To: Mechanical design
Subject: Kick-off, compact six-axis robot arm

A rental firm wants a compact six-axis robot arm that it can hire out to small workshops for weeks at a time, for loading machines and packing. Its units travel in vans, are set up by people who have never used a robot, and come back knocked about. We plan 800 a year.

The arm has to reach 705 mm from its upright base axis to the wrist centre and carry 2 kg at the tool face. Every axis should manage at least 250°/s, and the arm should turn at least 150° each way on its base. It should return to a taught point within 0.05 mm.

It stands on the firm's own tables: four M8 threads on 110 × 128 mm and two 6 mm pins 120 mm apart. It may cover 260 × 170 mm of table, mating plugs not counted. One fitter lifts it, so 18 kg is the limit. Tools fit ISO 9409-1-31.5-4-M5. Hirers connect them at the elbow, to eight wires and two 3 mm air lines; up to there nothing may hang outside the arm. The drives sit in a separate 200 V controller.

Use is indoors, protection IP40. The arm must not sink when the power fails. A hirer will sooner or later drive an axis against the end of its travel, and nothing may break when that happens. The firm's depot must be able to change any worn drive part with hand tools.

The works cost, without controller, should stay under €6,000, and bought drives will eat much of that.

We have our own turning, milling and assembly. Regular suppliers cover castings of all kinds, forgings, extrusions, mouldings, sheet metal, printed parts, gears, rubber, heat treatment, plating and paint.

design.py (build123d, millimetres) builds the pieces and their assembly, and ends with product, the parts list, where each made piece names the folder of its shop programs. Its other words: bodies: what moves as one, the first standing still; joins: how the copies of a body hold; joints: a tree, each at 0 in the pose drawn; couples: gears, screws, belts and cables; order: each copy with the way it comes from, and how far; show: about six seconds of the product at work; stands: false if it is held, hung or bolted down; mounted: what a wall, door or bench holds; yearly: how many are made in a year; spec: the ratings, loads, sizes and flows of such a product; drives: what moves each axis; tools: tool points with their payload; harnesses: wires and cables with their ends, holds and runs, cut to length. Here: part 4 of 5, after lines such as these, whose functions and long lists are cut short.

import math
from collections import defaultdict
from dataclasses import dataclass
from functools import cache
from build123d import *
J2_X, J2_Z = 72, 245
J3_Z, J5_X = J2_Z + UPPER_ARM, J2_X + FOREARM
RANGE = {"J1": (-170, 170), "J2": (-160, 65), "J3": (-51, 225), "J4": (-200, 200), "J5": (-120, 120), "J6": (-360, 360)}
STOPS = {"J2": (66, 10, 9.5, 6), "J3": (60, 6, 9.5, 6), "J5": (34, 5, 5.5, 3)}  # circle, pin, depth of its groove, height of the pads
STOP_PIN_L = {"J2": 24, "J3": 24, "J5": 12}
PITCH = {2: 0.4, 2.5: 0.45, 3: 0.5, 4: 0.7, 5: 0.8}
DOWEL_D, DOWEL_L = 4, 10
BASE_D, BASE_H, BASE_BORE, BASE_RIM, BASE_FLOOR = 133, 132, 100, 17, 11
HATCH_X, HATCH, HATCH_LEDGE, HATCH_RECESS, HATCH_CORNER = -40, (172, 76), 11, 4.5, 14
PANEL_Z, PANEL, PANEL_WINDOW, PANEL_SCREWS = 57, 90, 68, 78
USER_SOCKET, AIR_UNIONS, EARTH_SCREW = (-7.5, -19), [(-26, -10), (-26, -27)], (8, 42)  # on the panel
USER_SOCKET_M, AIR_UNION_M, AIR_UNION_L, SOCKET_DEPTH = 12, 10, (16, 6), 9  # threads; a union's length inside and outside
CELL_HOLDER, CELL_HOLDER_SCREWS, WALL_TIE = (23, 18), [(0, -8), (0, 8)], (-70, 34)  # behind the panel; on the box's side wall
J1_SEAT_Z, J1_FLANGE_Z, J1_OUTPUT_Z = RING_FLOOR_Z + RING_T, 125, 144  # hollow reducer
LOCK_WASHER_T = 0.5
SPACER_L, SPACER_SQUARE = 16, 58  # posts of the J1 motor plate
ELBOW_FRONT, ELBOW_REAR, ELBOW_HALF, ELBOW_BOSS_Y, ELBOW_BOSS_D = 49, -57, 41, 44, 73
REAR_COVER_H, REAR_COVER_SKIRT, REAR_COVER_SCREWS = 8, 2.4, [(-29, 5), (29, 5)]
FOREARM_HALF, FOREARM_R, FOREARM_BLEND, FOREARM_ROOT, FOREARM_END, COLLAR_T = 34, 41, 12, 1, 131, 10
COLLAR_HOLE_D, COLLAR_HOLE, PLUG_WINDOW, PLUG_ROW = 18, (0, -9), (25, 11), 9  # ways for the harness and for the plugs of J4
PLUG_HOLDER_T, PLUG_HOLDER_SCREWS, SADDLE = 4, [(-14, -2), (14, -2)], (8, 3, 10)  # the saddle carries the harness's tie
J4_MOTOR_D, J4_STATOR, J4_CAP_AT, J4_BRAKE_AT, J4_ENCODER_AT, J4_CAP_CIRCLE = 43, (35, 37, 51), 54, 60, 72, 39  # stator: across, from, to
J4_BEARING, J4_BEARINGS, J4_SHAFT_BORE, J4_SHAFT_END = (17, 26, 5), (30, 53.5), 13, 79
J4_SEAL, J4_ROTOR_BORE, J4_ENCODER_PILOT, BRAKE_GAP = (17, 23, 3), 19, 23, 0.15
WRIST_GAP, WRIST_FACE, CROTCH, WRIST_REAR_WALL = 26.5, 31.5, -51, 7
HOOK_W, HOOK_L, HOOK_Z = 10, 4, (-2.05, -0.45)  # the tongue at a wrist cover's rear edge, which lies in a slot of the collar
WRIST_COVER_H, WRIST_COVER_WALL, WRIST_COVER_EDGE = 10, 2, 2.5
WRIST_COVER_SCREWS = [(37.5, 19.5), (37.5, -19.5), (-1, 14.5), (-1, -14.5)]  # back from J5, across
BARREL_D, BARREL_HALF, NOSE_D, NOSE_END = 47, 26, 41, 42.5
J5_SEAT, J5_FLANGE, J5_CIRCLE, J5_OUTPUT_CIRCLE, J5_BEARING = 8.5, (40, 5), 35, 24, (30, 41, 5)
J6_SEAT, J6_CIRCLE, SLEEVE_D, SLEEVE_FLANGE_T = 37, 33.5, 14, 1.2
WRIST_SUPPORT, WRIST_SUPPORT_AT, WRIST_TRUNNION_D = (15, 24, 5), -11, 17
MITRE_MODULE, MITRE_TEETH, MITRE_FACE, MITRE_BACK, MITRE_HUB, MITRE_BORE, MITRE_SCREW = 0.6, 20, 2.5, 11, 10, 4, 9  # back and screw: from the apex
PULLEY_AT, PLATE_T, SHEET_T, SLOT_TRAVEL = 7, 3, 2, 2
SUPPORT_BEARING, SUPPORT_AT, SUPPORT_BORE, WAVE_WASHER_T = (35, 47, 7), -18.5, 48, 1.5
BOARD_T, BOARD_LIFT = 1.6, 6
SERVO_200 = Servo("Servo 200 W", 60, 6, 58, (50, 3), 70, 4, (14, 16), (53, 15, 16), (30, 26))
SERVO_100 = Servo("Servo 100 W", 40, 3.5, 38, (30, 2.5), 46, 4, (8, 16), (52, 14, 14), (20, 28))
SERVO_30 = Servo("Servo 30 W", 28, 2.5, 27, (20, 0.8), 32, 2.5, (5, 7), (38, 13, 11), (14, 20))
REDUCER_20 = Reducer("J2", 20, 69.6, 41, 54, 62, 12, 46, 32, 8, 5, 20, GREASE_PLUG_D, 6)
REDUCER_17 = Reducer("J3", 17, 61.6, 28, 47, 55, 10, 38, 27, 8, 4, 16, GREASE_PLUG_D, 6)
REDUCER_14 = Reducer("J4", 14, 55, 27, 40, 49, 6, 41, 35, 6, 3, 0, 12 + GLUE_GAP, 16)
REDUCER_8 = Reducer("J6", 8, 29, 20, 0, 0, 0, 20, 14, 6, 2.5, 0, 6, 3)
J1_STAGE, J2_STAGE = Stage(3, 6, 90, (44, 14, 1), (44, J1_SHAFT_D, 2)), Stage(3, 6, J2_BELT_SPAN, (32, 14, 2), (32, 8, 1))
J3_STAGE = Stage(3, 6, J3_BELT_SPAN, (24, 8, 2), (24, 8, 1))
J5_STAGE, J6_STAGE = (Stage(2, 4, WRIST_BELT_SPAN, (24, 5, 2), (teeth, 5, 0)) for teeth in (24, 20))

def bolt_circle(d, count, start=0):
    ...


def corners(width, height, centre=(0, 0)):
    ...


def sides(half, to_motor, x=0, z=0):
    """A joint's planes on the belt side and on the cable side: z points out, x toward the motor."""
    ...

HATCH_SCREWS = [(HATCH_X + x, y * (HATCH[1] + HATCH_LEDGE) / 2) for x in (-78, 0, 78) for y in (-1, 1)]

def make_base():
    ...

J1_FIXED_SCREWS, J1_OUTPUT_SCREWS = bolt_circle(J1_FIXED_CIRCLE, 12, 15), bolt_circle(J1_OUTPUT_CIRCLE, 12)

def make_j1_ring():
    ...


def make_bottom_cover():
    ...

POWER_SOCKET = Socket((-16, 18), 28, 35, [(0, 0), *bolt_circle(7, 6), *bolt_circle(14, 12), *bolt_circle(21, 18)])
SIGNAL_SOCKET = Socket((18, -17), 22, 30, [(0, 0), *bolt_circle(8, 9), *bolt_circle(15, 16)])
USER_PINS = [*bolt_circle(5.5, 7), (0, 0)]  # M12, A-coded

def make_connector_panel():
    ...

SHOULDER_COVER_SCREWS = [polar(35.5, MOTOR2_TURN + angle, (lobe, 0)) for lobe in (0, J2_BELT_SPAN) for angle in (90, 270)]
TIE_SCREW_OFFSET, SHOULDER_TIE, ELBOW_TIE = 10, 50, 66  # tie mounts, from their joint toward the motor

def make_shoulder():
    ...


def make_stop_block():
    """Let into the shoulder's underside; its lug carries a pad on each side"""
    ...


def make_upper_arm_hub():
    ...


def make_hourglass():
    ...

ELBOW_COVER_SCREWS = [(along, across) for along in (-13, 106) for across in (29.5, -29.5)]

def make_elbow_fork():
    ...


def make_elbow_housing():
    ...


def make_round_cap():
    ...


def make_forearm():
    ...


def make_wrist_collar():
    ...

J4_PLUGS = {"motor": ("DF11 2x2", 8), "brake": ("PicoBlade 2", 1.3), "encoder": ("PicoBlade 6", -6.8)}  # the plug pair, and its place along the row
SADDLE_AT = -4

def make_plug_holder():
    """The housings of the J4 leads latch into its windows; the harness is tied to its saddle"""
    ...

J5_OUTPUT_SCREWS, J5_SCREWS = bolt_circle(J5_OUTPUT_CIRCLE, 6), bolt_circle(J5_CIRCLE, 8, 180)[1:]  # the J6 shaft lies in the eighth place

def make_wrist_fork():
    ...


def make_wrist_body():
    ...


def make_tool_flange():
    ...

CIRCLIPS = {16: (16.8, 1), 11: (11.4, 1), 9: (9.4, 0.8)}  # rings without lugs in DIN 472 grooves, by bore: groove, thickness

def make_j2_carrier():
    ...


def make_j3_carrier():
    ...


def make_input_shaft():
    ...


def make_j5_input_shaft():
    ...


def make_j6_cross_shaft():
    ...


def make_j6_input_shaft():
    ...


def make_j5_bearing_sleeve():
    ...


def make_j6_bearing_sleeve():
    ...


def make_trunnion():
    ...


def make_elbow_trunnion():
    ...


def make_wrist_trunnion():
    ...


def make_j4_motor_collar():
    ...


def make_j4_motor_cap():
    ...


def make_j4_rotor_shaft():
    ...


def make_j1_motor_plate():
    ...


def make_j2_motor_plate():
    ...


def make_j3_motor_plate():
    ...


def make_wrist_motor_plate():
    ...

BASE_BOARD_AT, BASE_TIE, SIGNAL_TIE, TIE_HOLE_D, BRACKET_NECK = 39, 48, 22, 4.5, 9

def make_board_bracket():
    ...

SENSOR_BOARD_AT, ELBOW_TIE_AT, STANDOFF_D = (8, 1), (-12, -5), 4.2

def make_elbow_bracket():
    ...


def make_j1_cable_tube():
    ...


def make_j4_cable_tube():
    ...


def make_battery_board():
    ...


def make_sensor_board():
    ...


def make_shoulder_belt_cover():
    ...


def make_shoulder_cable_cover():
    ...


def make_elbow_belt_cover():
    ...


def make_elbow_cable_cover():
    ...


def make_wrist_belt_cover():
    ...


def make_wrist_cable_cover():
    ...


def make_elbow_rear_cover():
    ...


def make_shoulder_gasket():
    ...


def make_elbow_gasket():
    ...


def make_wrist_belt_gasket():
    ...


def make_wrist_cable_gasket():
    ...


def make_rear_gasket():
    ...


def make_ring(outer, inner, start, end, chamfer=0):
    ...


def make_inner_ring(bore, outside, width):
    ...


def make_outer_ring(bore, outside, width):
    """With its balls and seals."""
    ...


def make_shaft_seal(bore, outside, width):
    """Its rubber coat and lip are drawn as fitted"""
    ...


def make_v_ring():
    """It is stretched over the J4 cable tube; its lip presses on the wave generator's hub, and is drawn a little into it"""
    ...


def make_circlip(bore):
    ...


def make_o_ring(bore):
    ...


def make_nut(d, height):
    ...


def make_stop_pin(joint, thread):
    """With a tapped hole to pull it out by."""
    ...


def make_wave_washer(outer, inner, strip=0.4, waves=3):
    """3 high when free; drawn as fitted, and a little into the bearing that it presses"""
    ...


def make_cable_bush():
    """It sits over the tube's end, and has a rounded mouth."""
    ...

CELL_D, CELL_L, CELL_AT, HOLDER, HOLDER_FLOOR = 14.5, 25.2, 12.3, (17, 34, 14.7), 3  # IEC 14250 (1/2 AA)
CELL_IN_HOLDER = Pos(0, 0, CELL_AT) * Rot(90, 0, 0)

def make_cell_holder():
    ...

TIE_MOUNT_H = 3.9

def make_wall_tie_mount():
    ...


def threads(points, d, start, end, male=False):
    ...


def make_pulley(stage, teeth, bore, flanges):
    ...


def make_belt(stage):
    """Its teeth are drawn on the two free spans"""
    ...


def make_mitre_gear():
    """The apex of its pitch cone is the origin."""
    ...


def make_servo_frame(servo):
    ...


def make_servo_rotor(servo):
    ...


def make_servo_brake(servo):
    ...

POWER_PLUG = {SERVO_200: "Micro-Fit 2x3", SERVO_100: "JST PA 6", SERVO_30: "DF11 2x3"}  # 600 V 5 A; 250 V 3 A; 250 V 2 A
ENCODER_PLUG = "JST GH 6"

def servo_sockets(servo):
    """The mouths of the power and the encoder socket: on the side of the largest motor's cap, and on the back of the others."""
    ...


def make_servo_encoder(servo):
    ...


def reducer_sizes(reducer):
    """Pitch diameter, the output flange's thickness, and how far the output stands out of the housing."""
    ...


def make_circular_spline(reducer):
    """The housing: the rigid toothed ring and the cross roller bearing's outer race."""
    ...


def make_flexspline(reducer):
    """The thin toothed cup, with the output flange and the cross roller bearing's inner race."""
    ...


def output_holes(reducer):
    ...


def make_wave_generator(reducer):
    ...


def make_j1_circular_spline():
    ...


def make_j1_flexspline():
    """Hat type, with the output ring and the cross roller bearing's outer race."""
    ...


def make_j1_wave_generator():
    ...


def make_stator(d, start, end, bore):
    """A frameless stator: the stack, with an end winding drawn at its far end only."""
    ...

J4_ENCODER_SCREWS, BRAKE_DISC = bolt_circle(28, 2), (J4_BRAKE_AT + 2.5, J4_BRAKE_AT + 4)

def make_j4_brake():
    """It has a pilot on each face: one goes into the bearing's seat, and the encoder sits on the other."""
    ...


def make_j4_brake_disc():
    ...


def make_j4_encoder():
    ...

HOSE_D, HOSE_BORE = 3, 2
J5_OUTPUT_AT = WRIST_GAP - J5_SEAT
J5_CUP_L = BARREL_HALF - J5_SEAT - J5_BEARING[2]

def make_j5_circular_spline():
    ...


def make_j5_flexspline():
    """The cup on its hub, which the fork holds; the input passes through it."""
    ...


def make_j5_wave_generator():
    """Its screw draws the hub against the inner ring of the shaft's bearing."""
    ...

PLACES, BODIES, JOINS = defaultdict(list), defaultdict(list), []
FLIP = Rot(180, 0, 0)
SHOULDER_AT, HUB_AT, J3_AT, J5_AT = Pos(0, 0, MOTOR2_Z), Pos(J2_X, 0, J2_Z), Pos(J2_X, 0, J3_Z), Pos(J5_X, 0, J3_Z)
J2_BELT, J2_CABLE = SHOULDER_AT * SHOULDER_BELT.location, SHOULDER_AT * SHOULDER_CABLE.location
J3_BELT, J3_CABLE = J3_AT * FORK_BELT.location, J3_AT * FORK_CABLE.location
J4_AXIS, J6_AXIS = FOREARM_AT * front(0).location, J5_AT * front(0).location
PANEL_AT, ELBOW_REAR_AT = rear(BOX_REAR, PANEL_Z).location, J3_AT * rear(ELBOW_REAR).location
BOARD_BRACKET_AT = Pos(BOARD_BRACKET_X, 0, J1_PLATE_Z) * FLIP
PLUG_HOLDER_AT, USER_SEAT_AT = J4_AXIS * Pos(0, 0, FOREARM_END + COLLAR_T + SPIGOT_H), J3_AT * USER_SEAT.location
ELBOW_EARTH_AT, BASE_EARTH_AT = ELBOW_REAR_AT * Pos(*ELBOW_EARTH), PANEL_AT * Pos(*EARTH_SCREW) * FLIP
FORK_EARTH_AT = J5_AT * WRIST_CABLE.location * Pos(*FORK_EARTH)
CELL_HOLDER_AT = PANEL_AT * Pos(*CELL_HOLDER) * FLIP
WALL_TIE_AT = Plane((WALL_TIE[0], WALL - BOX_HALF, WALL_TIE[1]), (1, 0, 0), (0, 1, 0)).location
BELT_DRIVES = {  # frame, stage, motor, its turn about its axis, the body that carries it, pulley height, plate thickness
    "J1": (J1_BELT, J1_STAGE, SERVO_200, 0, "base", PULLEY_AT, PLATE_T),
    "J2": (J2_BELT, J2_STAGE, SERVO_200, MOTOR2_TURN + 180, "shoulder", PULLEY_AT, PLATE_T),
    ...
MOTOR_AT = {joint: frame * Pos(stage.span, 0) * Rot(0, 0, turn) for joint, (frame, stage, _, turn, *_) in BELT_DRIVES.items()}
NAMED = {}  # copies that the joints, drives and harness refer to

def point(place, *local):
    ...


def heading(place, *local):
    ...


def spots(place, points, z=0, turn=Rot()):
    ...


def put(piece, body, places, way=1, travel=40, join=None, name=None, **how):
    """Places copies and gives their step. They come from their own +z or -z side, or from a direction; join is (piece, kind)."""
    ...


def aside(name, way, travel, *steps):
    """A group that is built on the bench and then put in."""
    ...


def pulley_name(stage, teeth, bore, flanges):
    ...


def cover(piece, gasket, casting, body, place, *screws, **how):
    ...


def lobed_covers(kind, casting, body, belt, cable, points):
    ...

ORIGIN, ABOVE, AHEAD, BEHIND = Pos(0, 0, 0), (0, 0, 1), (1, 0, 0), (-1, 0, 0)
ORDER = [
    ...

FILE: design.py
    *aside("connector panel", BEHIND, 40,
           put("Connector panel", "base", PANEL_AT),
           put("User socket", "base", PANEL_AT * Pos(*USER_SOCKET, PLATE_T), name="user socket"),
           *[put("Air union", "base", PANEL_AT * Pos(*at, PLATE_T), name=f"air {k}") for k, at in enumerate(AIR_UNIONS, 1)],
           put("Power socket", "base", PANEL_AT * Pos(*POWER_SOCKET.at, PLATE_T)),
           put("Signal socket", "base", PANEL_AT * Pos(*SIGNAL_SOCKET.at, PLATE_T)),
           put("Button screw M3x6", "base", spots(PANEL_AT, POWER_SOCKET.screws + SIGNAL_SOCKET.screws, PLATE_T + 2)),
           put("Earth stud", "base", PANEL_AT * Pos(*EARTH_SCREW, PLATE_T), name="base earth"),
           put("Earth lock washer", "base", BASE_EARTH_AT),
           put("Earth nut", "base", BASE_EARTH_AT * Pos(0, 0, LOCK_WASHER_T)),
           put("Cell holder", "base", CELL_HOLDER_AT),
           put("Button screw M3x6", "base", spots(CELL_HOLDER_AT, CELL_HOLDER_SCREWS, HOLDER_FLOOR)),
           put("Backup cell", "base", CELL_HOLDER_AT * CELL_IN_HOLDER, AHEAD, join=("Cell holder", "snap"))),
    put("Button screw M4x10", "base", spots(PANEL_AT, corners(PANEL_SCREWS, PANEL_SCREWS), PLATE_T)),
    put("Bottom cover", "base", Pos(0, 0, HATCH_RECESS) * FLIP),
    put("Button screw M4x8", "base", spots(ORIGIN, HATCH_SCREWS, HATCH_RECESS - SHEET_T, FLIP)),
    *lobed_covers("Shoulder", "Shoulder", "shoulder", J2_BELT, J2_CABLE, SHOULDER_COVER_SCREWS),
    *lobed_covers("Elbow", "Elbow fork", "upper arm", J3_BELT, J3_CABLE, ELBOW_COVER_SCREWS),
    *cover("Elbow rear cover", "Rear gasket", "Elbow housing", "elbow", ELBOW_REAR_AT, ("Button screw M3x12", REAR_COVER_SCREWS, REAR_COVER_H)),
    *[step for side, plane in zip(("belt", "cable"), sides(WRIST_FACE, AHEAD))
      for step in cover(f"Wrist {side} cover", f"Wrist {side} gasket", "Wrist fork", "forearm", J5_AT * plane.location,
                        ("Cover screw M3x14", [(-x, y) for x, y in WRIST_COVER_SCREWS], WRIST_COVER_H), path=[[HOOK_L - 1, 0, 0], list(40 * plane.z_dir)])],
]
JOINS += [[f"{shaft[:2]} wave generator-1", f"{shaft}-1", "glue"] for shaft in ("J4 rotor shaft", "J6 input shaft")]  # retaining compound on the D seats


# ================================================================ wiring
# The controller's cabinet holds the mains fuses, the six servo drives, the 24 V and 5 V supplies and the stop circuit, which cuts drives and brakes.
# 200 V from the drives, power socket pins 1 to 36, six an axis: U, V, W, earth and the brake's two wires, straight to each motor.
#   J1 and J2 take 1.5 A (4.5 A peak), J3 0.9 A, J4 0.6 A, J5 and J6 0.4 A. Pin 37 earths the base's stud, and a wire of its own
#   goes on from there to lugs on the elbow housing and the wrist fork (0.06 ohm). Nothing electric lies beyond J5.
# 24 V from the drives' brake outputs, 0.3 A a brake at most.
# 5 V, 0.6 A from the controller, signal socket to the battery board, which feeds each encoder and the sensor board.
# 3.6 V, 30 uA from the cell behind the connector panel, through the battery board's resistor and diode, keeps the turn counts.
# Each encoder, and the rate sensor, has a screened twisted RS-485 pair of its own to the controller, where it is terminated and its screen earthed.
# For the tool, eight wires (24 V, 1 A) and two 3 mm air hoses (6 bar) run from the connector panel to the top of the elbow housing.
ENCODER_SUPPLY = {"+5V": "red", "GND": "black", "VBAT": "orange"}
SENSOR_SUPPLY = {"+5V": "red", "GND": "black"}
FEEDBACK = {**{f"J{k} encoder": (f"SD{k}", ENCODER_SUPPLY) for k in range(1, 7)}, "sensor": ("RATE", SENSOR_SUPPLY)}  # pair, supply
CONTROLLER_SUPPLY = [("+5V_IN", "red"), ("+5V_IN", "red"), ("GND", "black"), ("GND", "black")]
CELL_NETS = {"CELL": "orange", "GND": "black"}
MOTOR_WIRES = {"U": "brown", "V": "white", "W": "grey", "PE": "green-yellow", "BRAKE+": "pink", "BRAKE-": "black"}
MOTOR_AMPS = {"J1": 1.5, "J2": 1.5, "J3": 0.9, "J4": 0.6, "J5": 0.4, "J6": 0.4}
USER_WIRES = ["white", "brown", "green", "yellow", "grey", "pink", "blue", "red"]


def pair_nets(pair):
    return [f"{pair}_A", f"{pair}_B", "SCREEN"]

def feedback_nets(name):
    """The pins of an encoder's or the sensor's plug."""
    pair, supply = FEEDBACK[name]
    return [*pair_nets(pair), *supply]


CONTROLLER_NETS = [net for net, _ in CONTROLLER_SUPPLY] + [net for pair, _ in FEEDBACK.values() for net in pair_nets(pair)]


def screened_pair(name, start, finish, first_pin=1):
    cores = [[net, str(pin), str(pin), colour, 0.05] for pin, (net, colour) in enumerate(zip(pair_nets(FEEDBACK[name][0]), ("blue", "violet", "screen")), first_pin)]
    return {"kind": "1x2x0.05 screened twisted pair robot cable", "d": 1.7, "from": start, "to": finish, "cores": cores}


def supply_wires(name, start, finish):
    return [[net, f"{start}.{pin}", f"{finish}.{pin}", f"AWG30 PTFE flex 600 V {colour}", 0.1] for pin, (net, colour) in enumerate(FEEDBACK[name][1].items(), 4)]


def pins(name, count, first=1):
    return [f"{name}.{pin}" for pin in range(first, first + count)]


def motor_wires(joint, starts, finishes):
    """Three phases and earth, then the brake's two wires."""
    amps = MOTOR_AMPS[joint]
    sizes = [(24 if amps > 0.8 else 26, amps)] * 4 + [(28, 0.3)] * 2
    return [["PE" if net == "PE" else f"{joint}_{net}", start, finish, f"AWG{gauge} PTFE flex 600 V {colour}", current * (net != "PE")]
            for start, finish, (net, colour), (gauge, current) in zip(starts, finishes, MOTOR_WIRES.items(), sizes)]


def end(copy, by, place, at=(0, 0, 0), out=(0, 0, 1), row=(1, 0, 0), **more):
    return {"on": copy, "by": by, "at": point(place, *at), "out": heading(place, *out), "row": heading(place, *row), **more}


def placed(copy):
    piece, number = copy.rsplit("-", 1)
    return PLACES[piece][int(number) - 1]


def solder_cups(copy, cups, **more):
    place = placed(copy) * Pos(0, 0, -SOCKET_DEPTH)
    return end(copy, "solder", place, out=(0, 0, -1), pins={str(k): point(place, *cup, 0) for k, cup in enumerate(cups, 1)}, **more)


def lug(name, place, out):
    return end(NAMED[name], "ring M4", place, (0, 0, LOCK_WASHER_T), out, ABOVE)


def hold(place, at, along=(1, 0, 0), **how):
    return {**how, "at": point(place, *at), "along": heading(place, *along)}


def way(place, *points):
    return [point(place, *p) for p in points]


def braided(*via):
    return {"via": list(via), "cover": "braid"}


KEYED = {"keyed": "numbered sleeves"}
ENDS = {
    "power": solder_cups("Power socket-1", POWER_SOCKET.pins),
    "user": solder_cups(NAMED["user socket"], USER_PINS),
    "tool": solder_cups(NAMED["tool socket"], USER_PINS, fitted_in_place=True),
    **{name: end(NAMED[name], "fitting", placed(NAMED[name]), (0, 0, -AIR_UNION_L[0]), (0, 0, -1)) for name in ("air 1", "air 2", "tool air 1", "tool air 2")},
    "earth": lug("base earth", BASE_EARTH_AT, (0, 1, 0)),
    "elbow earth": lug("elbow earth", ELBOW_EARTH_AT, (0, -1, 0)),
    "fork earth": lug("forearm earth", FORK_EARTH_AT, (0, 1, 0)),
    **{f"board {k}": {"board": "Battery board-1", "ref": f"J{k}", **KEYED} for k in range(1, 8)},
    "sensor": {"board": "Sensor board-1", "ref": "J1", "after": "Sensor board-1"},
    **{f"J4 {name}": end("Plug holder-1", plug, PLUG_HOLDER_AT, (x, PLUG_ROW, PLUG_HOLDER_T), mates=f"J4 {name} lead.plug", after="Plug holder-1", **KEYED)
       for name, (plug, x) in J4_PLUGS.items()},
}
for joint, (_, _, servo, *_) in BELT_DRIVES.items():
    for name, plug, mouth in zip(("motor", "encoder"), (POWER_PLUG[servo], ENCODER_PLUG), servo_sockets(servo)):
        ENDS[f"{joint} {name}"] = end(NAMED[f"{joint} encoder"], plug, MOTOR_AT[joint] * mouth.location, **KEYED)

EARTH_CHAIN = ["power.37", "earth.1", "elbow earth.1", "fork earth.1"]
WIRES = [["PE", start, finish, "AWG20 PTFE flex 600 V green-yellow"] for start, finish in zip(EARTH_CHAIN, EARTH_CHAIN[1:])]
WIRES += [[f"USER{pin}", f"user.{pin}", f"tool.{pin}", f"AWG28 PTFE flex 600 V {colour}", 1] for pin, colour in enumerate(USER_WIRES, 1)]
CABLES = [{"kind": f"PU hose {HOSE_D}x{HOSE_BORE}", "d": HOSE_D, "from": f"air {k}", "to": f"tool air {k}"} for k in (1, 2)]
for axis, joint in enumerate(MOTOR_AMPS):
    WIRES += motor_wires(joint, pins("power", 6, 6 * axis + 1), pins("J4 motor", 4) + pins("J4 brake", 2) if joint == "J4" else pins(f"{joint} motor", 6))
for k, name in enumerate(FEEDBACK, 1):
    WIRES += supply_wires(name, f"board {k}", name)
    CABLES.append(screened_pair(name, f"board {k}", name))

HOLDS = {
    "panel branch": hold(ORIGIN, (-116, 31, 66), (1, 0.8, -0.8)),
    "side branch": hold(ORIGIN, (-84, 40, 36), (1, 0, -0.4)),
    "power branch": hold(ORIGIN, (-42, 22, 17), (1, -0.6, -0.25)),
    "board branch": hold(ORIGIN, (44, 0, 36), (0, 0, -1)),
    "floor branch": hold(ORIGIN, (26, 0, 12), BEHIND),
    "base tie": hold(BOARD_BRACKET_AT, (-6.5, 0, BASE_TIE), (0, 0, -1), tie="Board bracket-1"),
    "shoulder tie": hold(J2_CABLE, (SHOULDER_TIE, 0, TIE_MOUNT_H + 6.5), BEHIND, tie="Tie mount-1"),
    "upper arm tie": hold(J3_CABLE, (ELBOW_TIE, 0, TIE_MOUNT_H + 6.2), BEHIND, tie="Tie mount-2"),
    "elbow tie": hold(ELBOW_REAR_AT, (*ELBOW_TIE_AT, -6), (0, -1, 0), tie="Elbow bracket-1"),
    "forearm tie": hold(PLUG_HOLDER_AT, (0, SADDLE_AT - SADDLE[1] / 2 - 4, (PLUG_HOLDER_T + SADDLE[2]) / 2), ABOVE, tie="Plug holder-1"),
}
INTO_TRUNNION = [(30, 0, 10.5), (12, 0, 7), (-2, 0, -5), (-3, 0, -20)]
RUNS = [
    ["panel branch", 80, [-130, 14, 62], [-134, -8, 66], "earth"],
    ["power", 35, "panel branch", 60, [-102, 40, 50], "side branch"],  # the runs to the panel have slack to lift it off
    ["user", 75, [-126, 14, 38], [-110, 33, 39], "side branch"],
    ["air 1", 55, [-108, 36, 46], "side branch"],
    ["air 2", 55, [-108, 36, 34], "side branch"],
    ["side branch", 55, [-62, 35, 26], "power branch"],
    ["power branch", 60, [-30, 10, 14], [-50, 5, 13], "J1 motor"],
    ["power branch", 75, [-18, 9, 13], [-1, 1, 21], "base tie"],
    *[[f"board {k}", length, "board branch"] for k, length in enumerate((50, 50, 50, 40, 40, 40, 30), 1)],
    ["board branch", 36, [40, 0, 19], "floor branch"],
    ["floor branch", 105, [5, -9, 10], [-30, -10, 11], "J1 encoder"],
    ["floor branch", 45, [10, 0, 17], "base tie"],
    braided("base tie", 255, [0, 0, 80], [0, 0, 136], [-2, 10, 152], [-8, 27, 161], [-8, 40, 173], [0, 54, 189], [14, 66, 201], "shoulder tie"),
    *[["shoulder tie", length, [2, 60, z + 22], [-24, 42, z + 10], [-36, 27, z], f"J2 {name}"] for name, length, z in (("motor", 125, 186), ("encoder", 135, 178))],
    braided("shoulder tie", 340, *way(J2_CABLE, *INTO_TRUNNION), *way(HUB_AT, (2, 24, 14), (0, 21, 55)),
            *way(J3_AT, (0, 26, -180), (0, 31, -150), (0, 34, -130), (0, 45, -115), (0, 61, -97)), "upper arm tie"),
    *[["upper arm tie", length, *way(J3_AT, (x, 59, -89), (x, 46, -100)), f"J3 {name}"] for name, length, x in (("motor", 80, 10), ("encoder", 100, -10))],
    braided("upper arm tie", 180, *way(J3_CABLE, *INTO_TRUNNION), *way(J3_AT, (-6, 18, 10), (-22, 11, 20), (-41, 12, 17)), "elbow tie"),
    ["elbow tie", 65, *way(J3_AT, (-42, 4, -27), (-30, 0, -21)), "sensor"],
    ["elbow tie", 85, *way(J3_AT, (-44, 22, -22), (-38, 26, -6), (-46, 22, 10)), "elbow earth"],
    ["elbow tie", 110, *way(J3_AT, (-40, 8, -24), (-24, 4, -10), (-12, 2, 14), (-8, 10, 28)), "tool"],
    *[["elbow tie", length, *way(J3_AT, (-38, y, -32), (-8, y, -34), (x - 2, y, -12), (x + 1, y - 2, 10)), f"tool air {k}"] for k, length, x, y in ((1, 140, 14, 18), (2, 150, 29, 21))],
    braided("elbow tie", 285, *way(J3_AT, (-40, 10, -27), (-18, 8, -26), (4, 6, -10)), *way(J4_AXIS, (3, -2, -24), (0, 0, -6), (0, 0, 84)), "forearm tie"),
    *[["forearm tie", 95, *way(J5_AT, (-103, 8, 0), (-101, 28, z), (x - 16, 45, z), (x - 4, 45, z)), f"J5 {name}"] for name, x, z in (("motor", -81, 17), ("encoder", -73, 10))],
    *[["forearm tie", 90, *way(J5_AT, (-103, -10, -10), (-101, -28, z), (x - 16, -45, z), (x - 4, -45, z)), f"J6 {name}"] for name, x, z in (("motor", -81, -17), ("encoder", -73, -10))],
    ["forearm tie", 60, *way(J5_AT, (-103, 10, -6), (-109, 22, 1), (-112, 32, 0)), "fork earth"],
    *[["forearm tie", 65, *way(J5_AT, (-101, x / 2, -9), (-95, x, 2), (-103, x, 12)), f"J4 {name}"] for name, (_, x) in J4_PLUGS.items()],
]
J4_LEAD_PLUGS = {name: end("Plug holder-1", plug, PLUG_HOLDER_AT, (x, PLUG_ROW, PLUG_HOLDER_T), (0, 0, -1), mates=f"Arm.J4 {name}", fitted_in_place=True, **KEYED)
                 for name, (plug, x) in J4_PLUGS.items()}  # their housings go on once the leads are through the motor's cap
J4_LEADS = motor_wires("J4", pins("stator", 4) + pins("brake", 2), pins("plug", 4) + pins("plug", 2))
# The arm's harness is made and tested as one cable unit on the connector panel; its small plugs are fed through the joints one by one.
HARNESSES = [
    {"name": "Arm", "after": NAMED["forearm earth"], "ends": ENDS, "holds": HOLDS, "runs": RUNS, "wires": WIRES, "cables": CABLES},
    {"name": "Signal lead", "after": NAMED["forearm earth"],
     "ends": {"socket": solder_cups("Signal socket-1", SIGNAL_SOCKET.pins), "board": {"board": "Battery board-1", "ref": "J8"},
              "cell": end("Cell holder-1", "lead", CELL_HOLDER_AT, (0, HOLDER[1] / 2 - 2, HOLDER[2]), pitch=2), "cell plug": {"board": "Battery board-1", "ref": "BT1"}},
     "holds": {"wall tie": hold(WALL_TIE_AT, (0, 0, TIE_MOUNT_H + 3.1), tie="Wall tie mount-1"),
               "tie": hold(BOARD_BRACKET_AT, (-3.1, SIGNAL_TIE, BASE_TIE), (0, 1, 0), tie="Board bracket-1")},
     "runs": [["socket", 115, [-122, -28, 32], [-104, -42, 24], "wall tie", 105, [-42, -34, 39], [-20, -10, 41], [-6, -10, 41], "tie", 80, [14, -42, 44], [32, -42, 48], [44, -32, 50], "board"],
              {"via": ["cell", 110, [-118, -34, 64], [-100, -44, 66], "wall tie"], "cover": "twisted"},
              {"via": ["tie", 70, [18, -39, 36], [36, -30, 29], "cell plug"], "cover": "twisted"}],
     "wires": [[net, f"socket.{pin}", f"board.{pin}", f"AWG26 PTFE {colour}", 0.3] for pin, (net, colour) in enumerate(CONTROLLER_SUPPLY, 1)]
     + [[net, f"cell.{pin}", f"cell plug.{pin}", f"AWG28 PTFE {colour}"] for pin, (net, colour) in enumerate(CELL_NETS.items(), 1)],
     "cables": [screened_pair(name, "socket", "board", pin) for name, pin in zip(FEEDBACK, range(5, 26, 3))]},
    {"name": "J4 motor lead", "after": "Wrist collar-1",  # the built-in motor, brake and encoder of J4 come with leads
     "ends": {"stator": end("J4 stator-1", "lead", J4_AXIS, (0, -16.1, J4_STATOR[2]), pitch=0.9), "plug": J4_LEAD_PLUGS["motor"]},
     "runs": [{"via": ["stator", 150, *way(J4_AXIS, (0, -17.5, 62), (0, -19, 80), (15, -12, 96), (17, 6, 110)), "plug"], "cover": "sleeve"}], "wires": J4_LEADS[:4]},
    {"name": "J4 brake lead", "after": "Wrist collar-1",
     "ends": {"brake": end("J4 brake-1", "lead", J4_AXIS, (0, 19, J4_BRAKE_AT + 2), pitch=0.9), "plug": J4_LEAD_PLUGS["brake"]},
     "runs": [{"via": ["brake", 130, *way(J4_AXIS, (0, 19, 80), (6, 19, 104)), "plug"], "cover": "twisted"}], "wires": J4_LEADS[4:]},
    {"name": "J4 encoder lead", "after": "Wrist collar-1",
     "ends": {"encoder": end("J4 encoder-1", "lead", J4_AXIS, (0, 12.5, J4_ENCODER_AT + 8), pitch=0.8), "plug": J4_LEAD_PLUGS["encoder"]},
     "runs": [["encoder", 115, *way(J4_AXIS, (-10, 16, 104)), "plug"]],
     "wires": supply_wires("J4 encoder", "encoder", "plug"), "cables": [screened_pair("J4 encoder", "encoder", "plug")]},
]

# ================================================================ the list of pieces
WHITE, WHITE_PLASTIC = "#e6e0e1 paint", "#e6e0e1 plastic"
MADE = [
    ("aluminium A356", WHITE, ["Base", "Shoulder", "Upper arm hub", "Hourglass", "Elbow fork", "Elbow housing", "Forearm", "Wrist fork", "Wrist body"]),
    ("aluminium 6061-T6", WHITE, ["Wrist collar"]),
    ("PC-ABS", WHITE_PLASTIC, ["Shoulder belt cover", "Shoulder cable cover", "Elbow belt cover", "Elbow cable cover", "Elbow rear cover", "Wrist belt cover", "Wrist cable cover"]),
    ("foam", WHITE_PLASTIC, ["Shoulder gasket", "Elbow gasket", "Rear gasket", "Wrist belt gasket", "Wrist cable gasket"]),
    ("acetal (POM)", WHITE_PLASTIC, ["Round cap"]),
    ("steel C45", "nickel", ["J1 ring"]),
    ("steel C45", "steel", ["Input shaft", "J5 input shaft", "J4 rotor shaft", "J6 cross shaft", "J6 input shaft"]),
    ("alloy steel 42CrMo4", "blackened steel", ["Stop block"]),
    ("PA12", "white plastic", ["Plug holder"]),
    ("stainless steel 303", "stainless steel", ["Tool flange"]),
    ("PA6", "white plastic", ["J1 cable tube"]),
    ("stainless steel 304", "stainless steel", ["J4 cable tube"]),
    ("aluminium 7075-T6", "aluminium", ["J2 carrier", "J3 carrier", "Trunnion", "Elbow trunnion", "Wrist trunnion", "J4 motor collar", "J4 motor cap",
                                        "J5 bearing sleeve", "J6 bearing sleeve"]),
    ("mild steel S235", "zinc steel", ["Connector panel", "J1 motor plate", "J2 motor plate", "J3 motor plate", "Wrist motor plate", "Board bracket", "Elbow bracket"]),
    ("aluminium 5052-H32", "aluminium", ["Bottom cover"]),
    ("FR4", "green plastic", ["Battery board", "Sensor board"]),
]
PIECES = {name: {"folder": name.lower().replace(" ", "_"), "material": material, "finish": finish} for material, finish, names in MADE for name in names}
BEARINGS = {684: (4, 9, 4), 685: (5, 11, 5), 688: (8, 16, 5), 6802: WRIST_SUPPORT, 6803: J4_BEARING, 6807: SUPPORT_BEARING}


def buy(what, *parts, **more):
    """A bought unit; each of its parts is (piece, finish, grams, threads)."""
    for piece, finish, grams, *holes in parts:
        PIECES[piece] = {"bought": what, "finish": finish, "grams": grams, **({"threads": holes[0]} if holes else {}), **more}


for servo, torques, brake, grams in ((SERVO_200, "0.64 N m, 1.9 N m peak", 1.3, (560, 190, 190, 50)), (SERVO_100, "0.32 N m, 0.95 N m peak", 0.32, (260, 80, 90, 30)),
                                     (SERVO_30, "0.095 N m, 0.29 N m peak", 0.1, (100, 30, 35, 15))):
    buy(f"AC servo motor {servo.name[6:]} 200 V, {servo.square} mm flange, {torques}, 5000 rpm, with 17-bit absolute encoder and 24 V brake {brake} N m",
        (f"{servo.name} stator", "black paint", grams[0], threads(bolt_circle(servo.circle, 4, 45), servo.screw, 0, -6)), (f"{servo.name} rotor", "steel", grams[1]),
        (f"{servo.name} brake", "zinc steel", grams[2]), (f"{servo.name} encoder", "#b02a20 plastic", grams[3]))
for reducer, kind, grams in ((REDUCER_20, "100:1, cup type", (510, 280, 110)), (REDUCER_17, "100:1, short cup", (270, 140, 70)),
                             (REDUCER_14, "80:1, short cup, hollow", (210, 110, 40)), (REDUCER_8, "100:1, cup type", (50, 22, 10))):
    buy(f"strain wave reducer size {reducer.size}, {kind}, with cross roller bearing",
        (f"{reducer.name} circular spline", "steel", grams[0], threads(bolt_circle(reducer.circle, reducer.screws, 90), 3, 0, -9)),
        (f"{reducer.name} flexspline", "steel", grams[1], threads(output_holes(reducer), reducer.output_screw, -reducer.length, reducer_sizes(reducer)[1] - reducer.length - 1)),
        (f"{reducer.name} wave generator", "steel", grams[2]))
buy("strain wave reducer size 20, 80:1, hat type, hollow shaft, with cross roller bearing and seals",
    ("J1 circular spline", "steel", 470, threads(J1_FIXED_SCREWS, 3, J1_SEAT_Z, J1_SEAT_Z + 7)), ("J1 flexspline", "steel", 480), ("J1 wave generator", "steel", 190))
buy("strain wave reducer size 11, 100:1, cup type component set with output hub",
    ("J5 circular spline", "steel", 23), ("J5 flexspline", "steel", 27, threads(J5_OUTPUT_SCREWS, 2.5, J5_OUTPUT_AT, J5_CUP_L - 0.5)), ("J5 wave generator", "steel", 18))
buy("thin cross roller bearing 30 x 41 x 5, sealed", ("Bearing 30x41 outer ring", "steel", 14), ("Bearing 30x41 inner ring", "steel", 7))
buy("steel shim ring 30 x 33 x 0.5", ("Shim ring", "steel", 0.6))
buy(f"hardened steel mitre gear, module {MITRE_MODULE}, {MITRE_TEETH} teeth, bore {MITRE_BORE}",
    ("Mitre gear", "blackened steel", 3.3, [{"male": False, "d": 2.5, "pitch": PITCH[2.5], "from": [0, MITRE_HUB / 2, MITRE_SCREW], "to": [0, MITRE_BORE / 2, MITRE_SCREW]}]))
buy("frameless servo motor 50 W 200 V, 35 mm, 0.16 N m, 0.48 N m peak", ("J4 stator", "copper", 55), ("J4 rotor", "steel", 15))
buy("spring-applied brake 24 V 0.2 N m, hollow", ("J4 brake", "zinc steel", 55, threads(J4_ENCODER_SCREWS, 2, J4_ENCODER_AT, J4_ENCODER_AT - 5)), ("J4 brake disc", "blackened steel", 8))
buy("absolute encoder 17-bit multi-turn, hollow, 33 mm", ("J4 encoder", "black plastic", 8), ("J4 encoder ring", "steel", 5))
for joint, (_, stage, *_) in BELT_DRIVES.items():
    length = 2 * stage.span + (stage.motor[0] + stage.driven[0]) * stage.pitch / 2
    buy(f"toothed belt {length:g}-{stage.pitch}GT-{stage.width}, {stage.pitch} mm pitch, glass cord", (f"{joint} belt", "black rubber", 4), material="rubber")
    for teeth, bore, flanges in (stage.motor, stage.driven):
        screw = {"male": False, "d": 3, "pitch": PITCH[3], "from": [0, stage.radius(teeth), stage.pulley_width / 2], "to": [0, bore / 2, stage.pulley_width / 2]}
        buy(f"aluminium timing pulley {teeth} teeth, {stage.pitch} mm pitch, D bore {bore}, {('no flange', 'one flange', 'two flanges')[flanges]}",
            (pulley_name(stage, teeth, bore, flanges), "aluminium", round((stage.radius(teeth) ** 2 - bore ** 2 / 4) * stage.pulley_width / 115), [screw]))
for size, (bore, outside, width) in BEARINGS.items():
    PIECES |= {f"Bearing {size} {side} ring": {"bought": f"BEARING {size}"} for side in ("outer", "inner")}
buy("ball bearing 6807-2RS 35 x 47 x 7", ("Bearing 6807 outer ring", "steel", 19), ("Bearing 6807 inner ring", "steel", 10))
buy("wave washer for a 47 mm bearing", ("Wave washer", "blackened steel", 1), flexible=True)
for name, bore in (("Circlip", 16), ("Circlip 11", 11), ("Circlip 9", 9)):
    buy(f"internal circlip without lugs {bore} x {CIRCLIPS[bore][1]}, for a groove of {CIRCLIPS[bore][0]}", (name, "blackened steel", round(bore ** 2 / 500, 1)), flexible=True)
buy("rotary shaft seal 8 x 16 x 3.5 NBR", ("Shaft seal", "black rubber", 1), material="rubber NBR")
buy("rotary shaft seal 17 x 23 x 3 NBR", ("J4 shaft seal", "black rubber", 1.3), material="rubber NBR")
buy("V-ring seal V-12A NBR", ("V-ring", "black rubber", 0.5), material="rubber NBR")
for joint, (_, pin, _, pad) in STOPS.items():
    buy(f"urethane rubber bumper {pin + 1} x {pad}", (f"Stop pad {pin + 1}", "#c98a1b rubber", round(pad * (pin + 1) ** 2 / 1050, 1)), material="rubber")
    buy(f"hardened pull-out dowel pin DIN 7979 {pin} m6 x {STOP_PIN_L[joint]}", (f"{joint} stop pin", "steel", round(STOP_PIN_L[joint] * pin ** 2 / 175, 1)))
buy("nylon end bush for 12 mm tube", ("Cable bush", "white plastic", 0.4), material="PA6")
buy("self-adhesive cable tie mount 19 x 19", ("Wall tie mount", "white plastic", 0.6), material="ABS")
buy("holder for a 1/2 AA cell, with leads", ("Cell holder", "black plastic", 4))
buy("lithium primary cell ER14250 3.6 V 1.2 Ah", ("Backup cell", "#4a3a8c plastic", 10))
buy("urethane rubber pad 11 x 7 x 3, 95 Shore A", ("Stop buffer", "black rubber", 0.3), material="rubber")
buy("ribbed blanking plug 8.5", ("Grease plug", WHITE_PLASTIC, 0.2), material="LDPE")
buy("ribbed blanking plug 12.5", ("Access plug", WHITE_PLASTIC, 0.4), material="LDPE")
buy("short blanking plug 6.5", ("Wrist grease plug", WHITE_PLASTIC, 0.1), material="LDPE")
buy("screw-on cable tie mount", ("Tie mount", "white plastic", 0.5), material="PA6")
buy("hexagon spacer M4 x 16, male-female", ("Hex post", "zinc steel", 5, threads([(0, 0)], 4, 0, -6, True) + threads([(0, 0)], 4, SPACER_L, SPACER_L - 9)))
buy("hexagon spacer M3 x 6, male-female", ("Board spacer", "brass", 1, threads([(0, 0)], 3, 0, -6, True) + threads([(0, 0)], 3, BOARD_LIFT, BOARD_LIFT - 5.3)))
buy("circular panel connector, 37 poles, 250 V 5 A, square flange", ("Power socket", "black plastic", 30))
buy("circular panel connector, 26 poles, metal shell, square flange", ("Signal socket", "nickel", 22))
buy("M12 panel connector, 8 poles", ("User socket", "nickel", 12, threads([(0, 0)], USER_SOCKET_M, 0, -SOCKET_DEPTH, True)))
buy(f"push-in bulkhead union for {HOSE_D} mm hose, M{AIR_UNION_M} x 1", ("Air union", "nickel", 9, threads([(0, 0)], AIR_UNION_M, 0, 2 - AIR_UNION_L[0], True)))
PIECES["Clinch standoff"] = {"bought": f"STANDOFF M3x{SHEET_T + BOARD_LIFT}"}
PIECES |= {f"{reducer.name} O-ring": {"bought": f"ORING {reducer.pilot}x1"} for reducer in (REDUCER_20, REDUCER_17, REDUCER_14)}
PIECES |= {"Dowel": {"bought": f"ISO2338 {DOWEL_D}x{DOWEL_L}"}, "Long dowel": {"bought": f"ISO2338 {DOWEL_D}x{DOWEL_L + COLLAR_T}"}}  # m6, drawn at nominal size
PIECES |= {"Earth stud": {"bought": "ISO7380 M4x10"}, "Earth nut": {"bought": "ISO4032 M4"}, "Nut M3": {"bought": "ISO4032 M3"}}
buy("serrated lock washer 4.3 x 8", ("Earth lock washer", "zinc steel", 0.2))
for name in [name for name in PLACES if "crew M" in name]:
    kind, size = name.split()[0], name.split()[-1]
    d, length = map(float, size[1:].split("x"))
    if kind in ("Flanged", "Cover"):
        head = "flanged button head" if kind == "Flanged" else "wide flange button head"
        buy(f"{head} socket screw {size}", (name, "blackened steel", round(d * d * (length + 10) / 160, 1), threads([(0, 0)], d, 0, -length, True)))
    else:
        PIECES[name] = {"bought": f"{dict(Button='ISO7380', Ring='ISO7380', Set='ISO4026').get(kind, 'ISO4762')} {size}", "finish": "blackened steel"}

# ================================================================ axes and drives
AXES = {  # on, moves, a point, direction, reduction, rated and peak torque in N m, degrees a second
    "J1": ("base", "shoulder", [0, 0, BASE_H], [0, 0, 1], -80, 34, 74, 375),
    "J2": ("shoulder", "upper arm", [J2_X, 0, J2_Z], [0, -1, 0], -100, 40, 82, 300),
    "J3": ("upper arm", "elbow", [J2_X, 0, J3_Z], [0, -1, 0], -100, 16, 37, 300),
    "J4": ("elbow", "forearm", [J2_X + ELBOW_FRONT + 6, 0, J3_Z], [1, 0, 0], 80, 5.4, 19, 375),
    "J5": ("forearm", "wrist", [J5_X, 0, J3_Z], [0, -1, 0], 101, 5, 11, 297),
    "J6": ("wrist", "flange", [J5_X + J6_SEAT, 0, J3_Z], [1, 0, 0], -100, 2.4, 4.8, 360),
}
JOINTS, COUPLES = [], []
for joint, (on, moves, at, axis, ratio, *_) in AXES.items():
    JOINTS += [{"name": joint, "type": "hinge", "on": on, "moves": moves, "at": at, "axis": axis, "range": list(RANGE[joint])},
               {"name": f"{joint} input", "type": "hinge", "on": moves if joint == "J4" else on, "moves": f"{joint} input", "at": at, "axis": axis}]
    output = "circular spline" if joint == "J5" else "flexspline"
    COUPLES += [{"follows": f"{joint} input", "drive": joint, "ratio": ratio, "between": [f"{joint} wave generator-1", f"{joint} {output}-1"], "unit": True}]
JOINTS += [{"name": "J6 cross", "type": "hinge", "on": "wrist", "moves": "J6 cross", "at": AXES["J5"][2], "axis": AXES["J5"][3]}]
COUPLES += [{"follows": "J6 cross", "drive": "J6 input", "ratio": 1, "between": [NAMED["J6 cross gear"], NAMED["J6 input gear"]]}]
for joint, (*_, on, _, _) in BELT_DRIVES.items():
    driven, axis = ("J6 cross", AXES["J5"][3]) if joint == "J6" else (f"{joint} input", AXES[joint][3])
    JOINTS += [{"name": f"{joint} rotor", "type": "hinge", "on": on, "moves": f"{joint} rotor", "at": point(MOTOR_AT[joint], 0, 0, 0), "axis": axis}]
    COUPLES += [{"follows": f"{joint} rotor", "drive": driven, "belt": f"{joint} belt-1", "between": [NAMED[f"{joint} rotor pulley"], NAMED[f"{driven} pulley"]]}]


def copies(piece, shape):
    return [place * shape for place in PLACES[piece]]


if __name__ == "__main__":
    assembly = Compound(children=[
        *copies("Base", make_base()),  # Base
        *copies("J1 ring", make_j1_ring()),  # J1 ring
        *copies("Stop block", make_stop_block()),  # Stop block
        *copies("Bottom cover", make_bottom_cover()),  # Bottom cover
        *copies("Connector panel", make_connector_panel()),  # Connector panel
        *copies("Shoulder", make_shoulder()),  # Shoulder
        *copies("Upper arm hub", make_upper_arm_hub()),  # Upper arm hub
        *copies("Hourglass", make_hourglass()),  # Hourglass
        *copies("Elbow fork", make_elbow_fork()),  # Elbow fork
        *copies("Elbow housing", make_elbow_housing()),  # Elbow housing
        *copies("Round cap", make_round_cap()),  # Round cap
        *copies("Forearm", make_forearm()),  # Forearm
        *copies("Wrist collar", make_wrist_collar()),  # Wrist collar
        *copies("Plug holder", make_plug_holder()),  # Plug holder
        *copies("Wrist fork", make_wrist_fork()),  # Wrist fork
        *copies("Wrist body", make_wrist_body()),  # Wrist body
        *copies("Tool flange", make_tool_flange()),  # Tool flange
        *copies("Shoulder belt cover", make_shoulder_belt_cover()),  # Shoulder belt cover
        *copies("Shoulder cable cover", make_shoulder_cable_cover()),  # Shoulder cable cover
        *copies("Elbow belt cover", make_elbow_belt_cover()),  # Elbow belt cover
        *copies("Elbow cable cover", make_elbow_cable_cover()),  # Elbow cable cover
        *copies("Elbow rear cover", make_elbow_rear_cover()),  # Elbow rear cover
        *copies("Wrist belt cover", make_wrist_belt_cover()),  # Wrist belt cover
        *copies("Wrist cable cover", make_wrist_cable_cover()),  # Wrist cable cover
        *copies("Shoulder gasket", make_shoulder_gasket()),  # Shoulder gasket
        *copies("Elbow gasket", make_elbow_gasket()),  # Elbow gasket
        *copies("Rear gasket", make_rear_gasket()),  # Rear gasket
        *copies("Wrist belt gasket", make_wrist_belt_gasket()),  # Wrist belt gasket
        *copies("Wrist cable gasket", make_wrist_cable_gasket()),  # Wrist cable gasket
        *copies("J2 carrier", make_j2_carrier()),  # J2 carrier
        *copies("J3 carrier", make_j3_carrier()),  # J3 carrier
        *copies("Input shaft", make_input_shaft()),  # Input shaft
        *copies("J5 input shaft", make_j5_input_shaft()),  # J5 input shaft
        *copies("Trunnion", make_trunnion()),  # Trunnion
        *copies("Elbow trunnion", make_elbow_trunnion()),  # Elbow trunnion
        *copies("Wrist trunnion", make_wrist_trunnion()),  # Wrist trunnion
        *copies("J4 motor collar", make_j4_motor_collar()),  # J4 motor collar
        *copies("J4 motor cap", make_j4_motor_cap()),  # J4 motor cap
        *copies("J4 rotor shaft", make_j4_rotor_shaft()),  # J4 rotor shaft
        *copies("J6 cross shaft", make_j6_cross_shaft()),  # J6 cross shaft
        *copies("J6 input shaft", make_j6_input_shaft()),  # J6 input shaft
        *copies("J5 bearing sleeve", make_j5_bearing_sleeve()),  # J5 bearing sleeve
        *copies("J6 bearing sleeve", make_j6_bearing_sleeve()),  # J6 bearing sleeve
        *copies("J1 motor plate", make_j1_motor_plate()),  # J1 motor plate
        *copies("J2 motor plate", make_j2_motor_plate()),  # J2 motor plate
        *copies("J3 motor plate", make_j3_motor_plate()),  # J3 motor plate
        *copies("Wrist motor plate", make_wrist_motor_plate()),  # Wrist motor plate
        *copies("Board bracket", make_board_bracket()),  # Board bracket
        *copies("Elbow bracket", make_elbow_bracket()),  # Elbow bracket
        *copies("J1 cable tube", make_j1_cable_tube()),  # J1 cable tube
        *copies("J4 cable tube", make_j4_cable_tube()),  # J4 cable tube
        *copies("Battery board", make_battery_board()),  # Battery board
        *copies("Sensor board", make_sensor_board()),  # Sensor board
        *copies("Servo 200 W stator", make_servo_frame(SERVO_200)),  # Servo 200 W stator
        *copies("Servo 200 W rotor", make_servo_rotor(SERVO_200)),  # Servo 200 W rotor
        *copies("Servo 200 W brake", make_servo_brake(SERVO_200)),  # Servo 200 W brake
        *copies("Servo 200 W encoder", make_servo_encoder(SERVO_200)),  # Servo 200 W encoder
        *copies("Servo 100 W stator", make_servo_frame(SERVO_100)),  # Servo 100 W stator
        *copies("Servo 100 W rotor", make_servo_rotor(SERVO_100)),  # Servo 100 W rotor
        *copies("Servo 100 W brake", make_servo_brake(SERVO_100)),  # Servo 100 W brake
        *copies("Servo 100 W encoder", make_servo_encoder(SERVO_100)),  # Servo 100 W encoder
        *copies("Servo 30 W stator", make_servo_frame(SERVO_30)),  # Servo 30 W stator
        *copies("Servo 30 W rotor", make_servo_rotor(SERVO_30)),  # Servo 30 W rotor
        *copies("Servo 30 W brake", make_servo_brake(SERVO_30)),  # Servo 30 W brake
        *copies("Servo 30 W encoder", make_servo_encoder(SERVO_30)),  # Servo 30 W encoder
        *copies("J1 circular spline", make_j1_circular_spline()),  # J1 circular spline
        *copies("J1 flexspline", make_j1_flexspline()),  # J1 flexspline
        *copies("J1 wave generator", make_j1_wave_generator()),  # J1 wave generator
        *copies("J2 circular spline", make_circular_spline(REDUCER_20)),  # J2 circular spline
        *copies("J2 flexspline", make_flexspline(REDUCER_20)),  # J2 flexspline
        *copies("J2 wave generator", make_wave_generator(REDUCER_20)),  # J2 wave generator
        *copies("J3 circular spline", make_circular_spline(REDUCER_17)),  # J3 circular spline
        *copies("J3 flexspline", make_flexspline(REDUCER_17)),  # J3 flexspline
        *copies("J3 wave generator", make_wave_generator(REDUCER_17)),  # J3 wave generator
        *copies("J4 circular spline", make_circular_spline(REDUCER_14)),  # J4 circular spline
        *copies("J4 flexspline", make_flexspline(REDUCER_14)),  # J4 flexspline
        *copies("J4 wave generator", make_wave_generator(REDUCER_14)),  # J4 wave generator
        *copies("J5 circular spline", make_j5_circular_spline()),  # J5 circular spline
        *copies("J5 flexspline", make_j5_flexspline()),  # J5 flexspline
        *copies("J5 wave generator", make_j5_wave_generator()),  # J5 wave generator
        *copies("J6 circular spline", make_circular_spline(REDUCER_8)),  # J6 circular spline
        *copies("J6 flexspline", make_flexspline(REDUCER_8)),  # J6 flexspline
        *copies("J6 wave generator", make_wave_generator(REDUCER_8)),  # J6 wave generator
        *copies("J2 O-ring", make_o_ring(REDUCER_20.pilot)),  # J2 O-ring
        *copies("J3 O-ring", make_o_ring(REDUCER_17.pilot)),  # J3 O-ring
        *copies("J4 O-ring", make_o_ring(REDUCER_14.pilot)),  # J4 O-ring
        *copies("J4 stator", make_stator(*J4_STATOR, 24.5)),  # J4 stator
        *copies("J4 rotor", make_ring(23.8, J4_ROTOR_BORE, J4_STATOR[1], J4_STATOR[2] - 2)),  # J4 rotor
        *copies("J4 brake", make_j4_brake()),  # J4 brake
        *copies("J4 brake disc", make_j4_brake_disc()),  # J4 brake disc
        *copies("J4 encoder", make_j4_encoder()),  # J4 encoder
        *copies("J4 encoder ring", make_ring(22, REDUCER_14.shaft, J4_ENCODER_AT + 1.5, J4_ENCODER_AT + 5.5, 0.3)),  # J4 encoder ring
        *copies("Mitre gear", make_mitre_gear()),  # Mitre gear
        *copies("Pulley 44T 3GT bore 28", make_pulley(J1_STAGE, *J1_STAGE.driven)),  # Pulley 44T 3GT bore 28
        *copies("Pulley 44T 3GT bore 14 one flange", make_pulley(J1_STAGE, *J1_STAGE.motor)),  # Pulley 44T 3GT bore 14 one flange
        *copies("Pulley 32T 3GT bore 8 one flange", make_pulley(J2_STAGE, *J2_STAGE.driven)),  # Pulley 32T 3GT bore 8 one flange
        *copies("Pulley 32T 3GT bore 14", make_pulley(J2_STAGE, *J2_STAGE.motor)),  # Pulley 32T 3GT bore 14
        *copies("Pulley 24T 3GT bore 8", make_pulley(J3_STAGE, *J3_STAGE.motor)),  # Pulley 24T 3GT bore 8
        *copies("Pulley 24T 3GT bore 8 one flange", make_pulley(J3_STAGE, *J3_STAGE.driven)),  # Pulley 24T 3GT bore 8 one flange
        *copies("Pulley 24T 2GT bore 5", make_pulley(J5_STAGE, *J5_STAGE.motor)),  # Pulley 24T 2GT bore 5
        *copies("Pulley 24T 2GT bore 5 plain", make_pulley(J5_STAGE, *J5_STAGE.driven)),  # Pulley 24T 2GT bore 5 plain
        *copies("Pulley 20T 2GT bore 5 plain", make_pulley(J6_STAGE, *J6_STAGE.driven)),  # Pulley 20T 2GT bore 5 plain
        *copies("J1 belt", make_belt(J1_STAGE)),  # J1 belt
        *copies("J2 belt", make_belt(J2_STAGE)),  # J2 belt
        *copies("J3 belt", make_belt(J3_STAGE)),  # J3 belt
        *copies("J5 belt", make_belt(J5_STAGE)),  # J5 belt
        *copies("J6 belt", make_belt(J6_STAGE)),  # J6 belt
        *copies("Bearing 684 outer ring", make_outer_ring(*BEARINGS[684])),  # Bearing 684 outer ring
        *copies("Bearing 684 inner ring", make_inner_ring(*BEARINGS[684])),  # Bearing 684 inner ring
        *copies("Bearing 685 outer ring", make_outer_ring(*BEARINGS[685])),  # Bearing 685 outer ring
        *copies("Bearing 685 inner ring", make_inner_ring(*BEARINGS[685])),  # Bearing 685 inner ring
        *copies("Bearing 688 outer ring", make_outer_ring(*BEARINGS[688])),  # Bearing 688 outer ring
        *copies("Bearing 688 inner ring", make_inner_ring(*BEARINGS[688])),  # Bearing 688 inner ring
        *copies("Bearing 30x41 outer ring", make_outer_ring(*J5_BEARING)),  # Bearing 30x41 outer ring
        *copies("Bearing 30x41 inner ring", make_inner_ring(*J5_BEARING)),  # Bearing 30x41 inner ring
        *copies("Bearing 6802 outer ring", make_outer_ring(*BEARINGS[6802])),  # Bearing 6802 outer ring
        *copies("Bearing 6802 inner ring", make_inner_ring(*BEARINGS[6802])),  # Bearing 6802 inner ring
        *copies("Bearing 6803 outer ring", make_outer_ring(*BEARINGS[6803])),  # Bearing 6803 outer ring
        *copies("Bearing 6803 inner ring", make_inner_ring(*BEARINGS[6803])),  # Bearing 6803 inner ring

        *copies("Bearing 6807 outer ring", make_outer_ring(*BEARINGS[6807])),  # Bearing 6807 outer ring
        *copies("Bearing 6807 inner ring", make_inner_ring(*BEARINGS[6807])),  # Bearing 6807 inner ring
        *copies("Wave washer", make_wave_washer(46.5, 43.3)),  # Wave washer
        *copies("Circlip", make_circlip(16)),  # Circlip
        *copies("Circlip 11", make_circlip(11)),  # Circlip 11
        *copies("Circlip 9", make_circlip(9)),  # Circlip 9
        *copies("Shim ring", make_ring(J5_BEARING[0] + 3, J5_BEARING[0] + 0.1, 0, WRIST_GAP - BARREL_HALF)),  # Shim ring
        *copies("Shaft seal", make_shaft_seal(8, 16, 3.5)),  # Shaft seal
        *copies("J4 shaft seal", make_shaft_seal(*J4_SEAL)),  # J4 shaft seal
        *copies("V-ring", make_v_ring()),  # V-ring
        *copies("Stop pad 11", make_ring(STOPS["J2"][1] + 0.9, 0, 0, STOPS["J2"][3])),  # Stop pad 11
        *copies("Stop pad 7", make_ring(STOPS["J3"][1] + 0.9, 0, 0, STOPS["J3"][3])),  # Stop pad 7
        *copies("Stop pad 6", make_ring(STOPS["J5"][1] + 0.9, 0, 0, STOPS["J5"][3])),  # Stop pad 6
        *copies("J2 stop pin", make_stop_pin("J2", 6)),  # J2 stop pin
        *copies("J3 stop pin", make_stop_pin("J3", 4)),  # J3 stop pin
        *copies("J5 stop pin", make_stop_pin("J5", 3)),  # J5 stop pin
        *copies("Cable bush", make_cable_bush()),  # Cable bush
        *copies("Wall tie mount", make_wall_tie_mount()),  # Wall tie mount
        *copies("Cell holder", make_cell_holder()),  # Cell holder
        *copies("Backup cell", make_ring(CELL_D, 0, -CELL_L / 2, CELL_L / 2, 0.4)),  # Backup cell
        *copies("Nut M3", make_nut(3, 2.4)),  # Nut M3
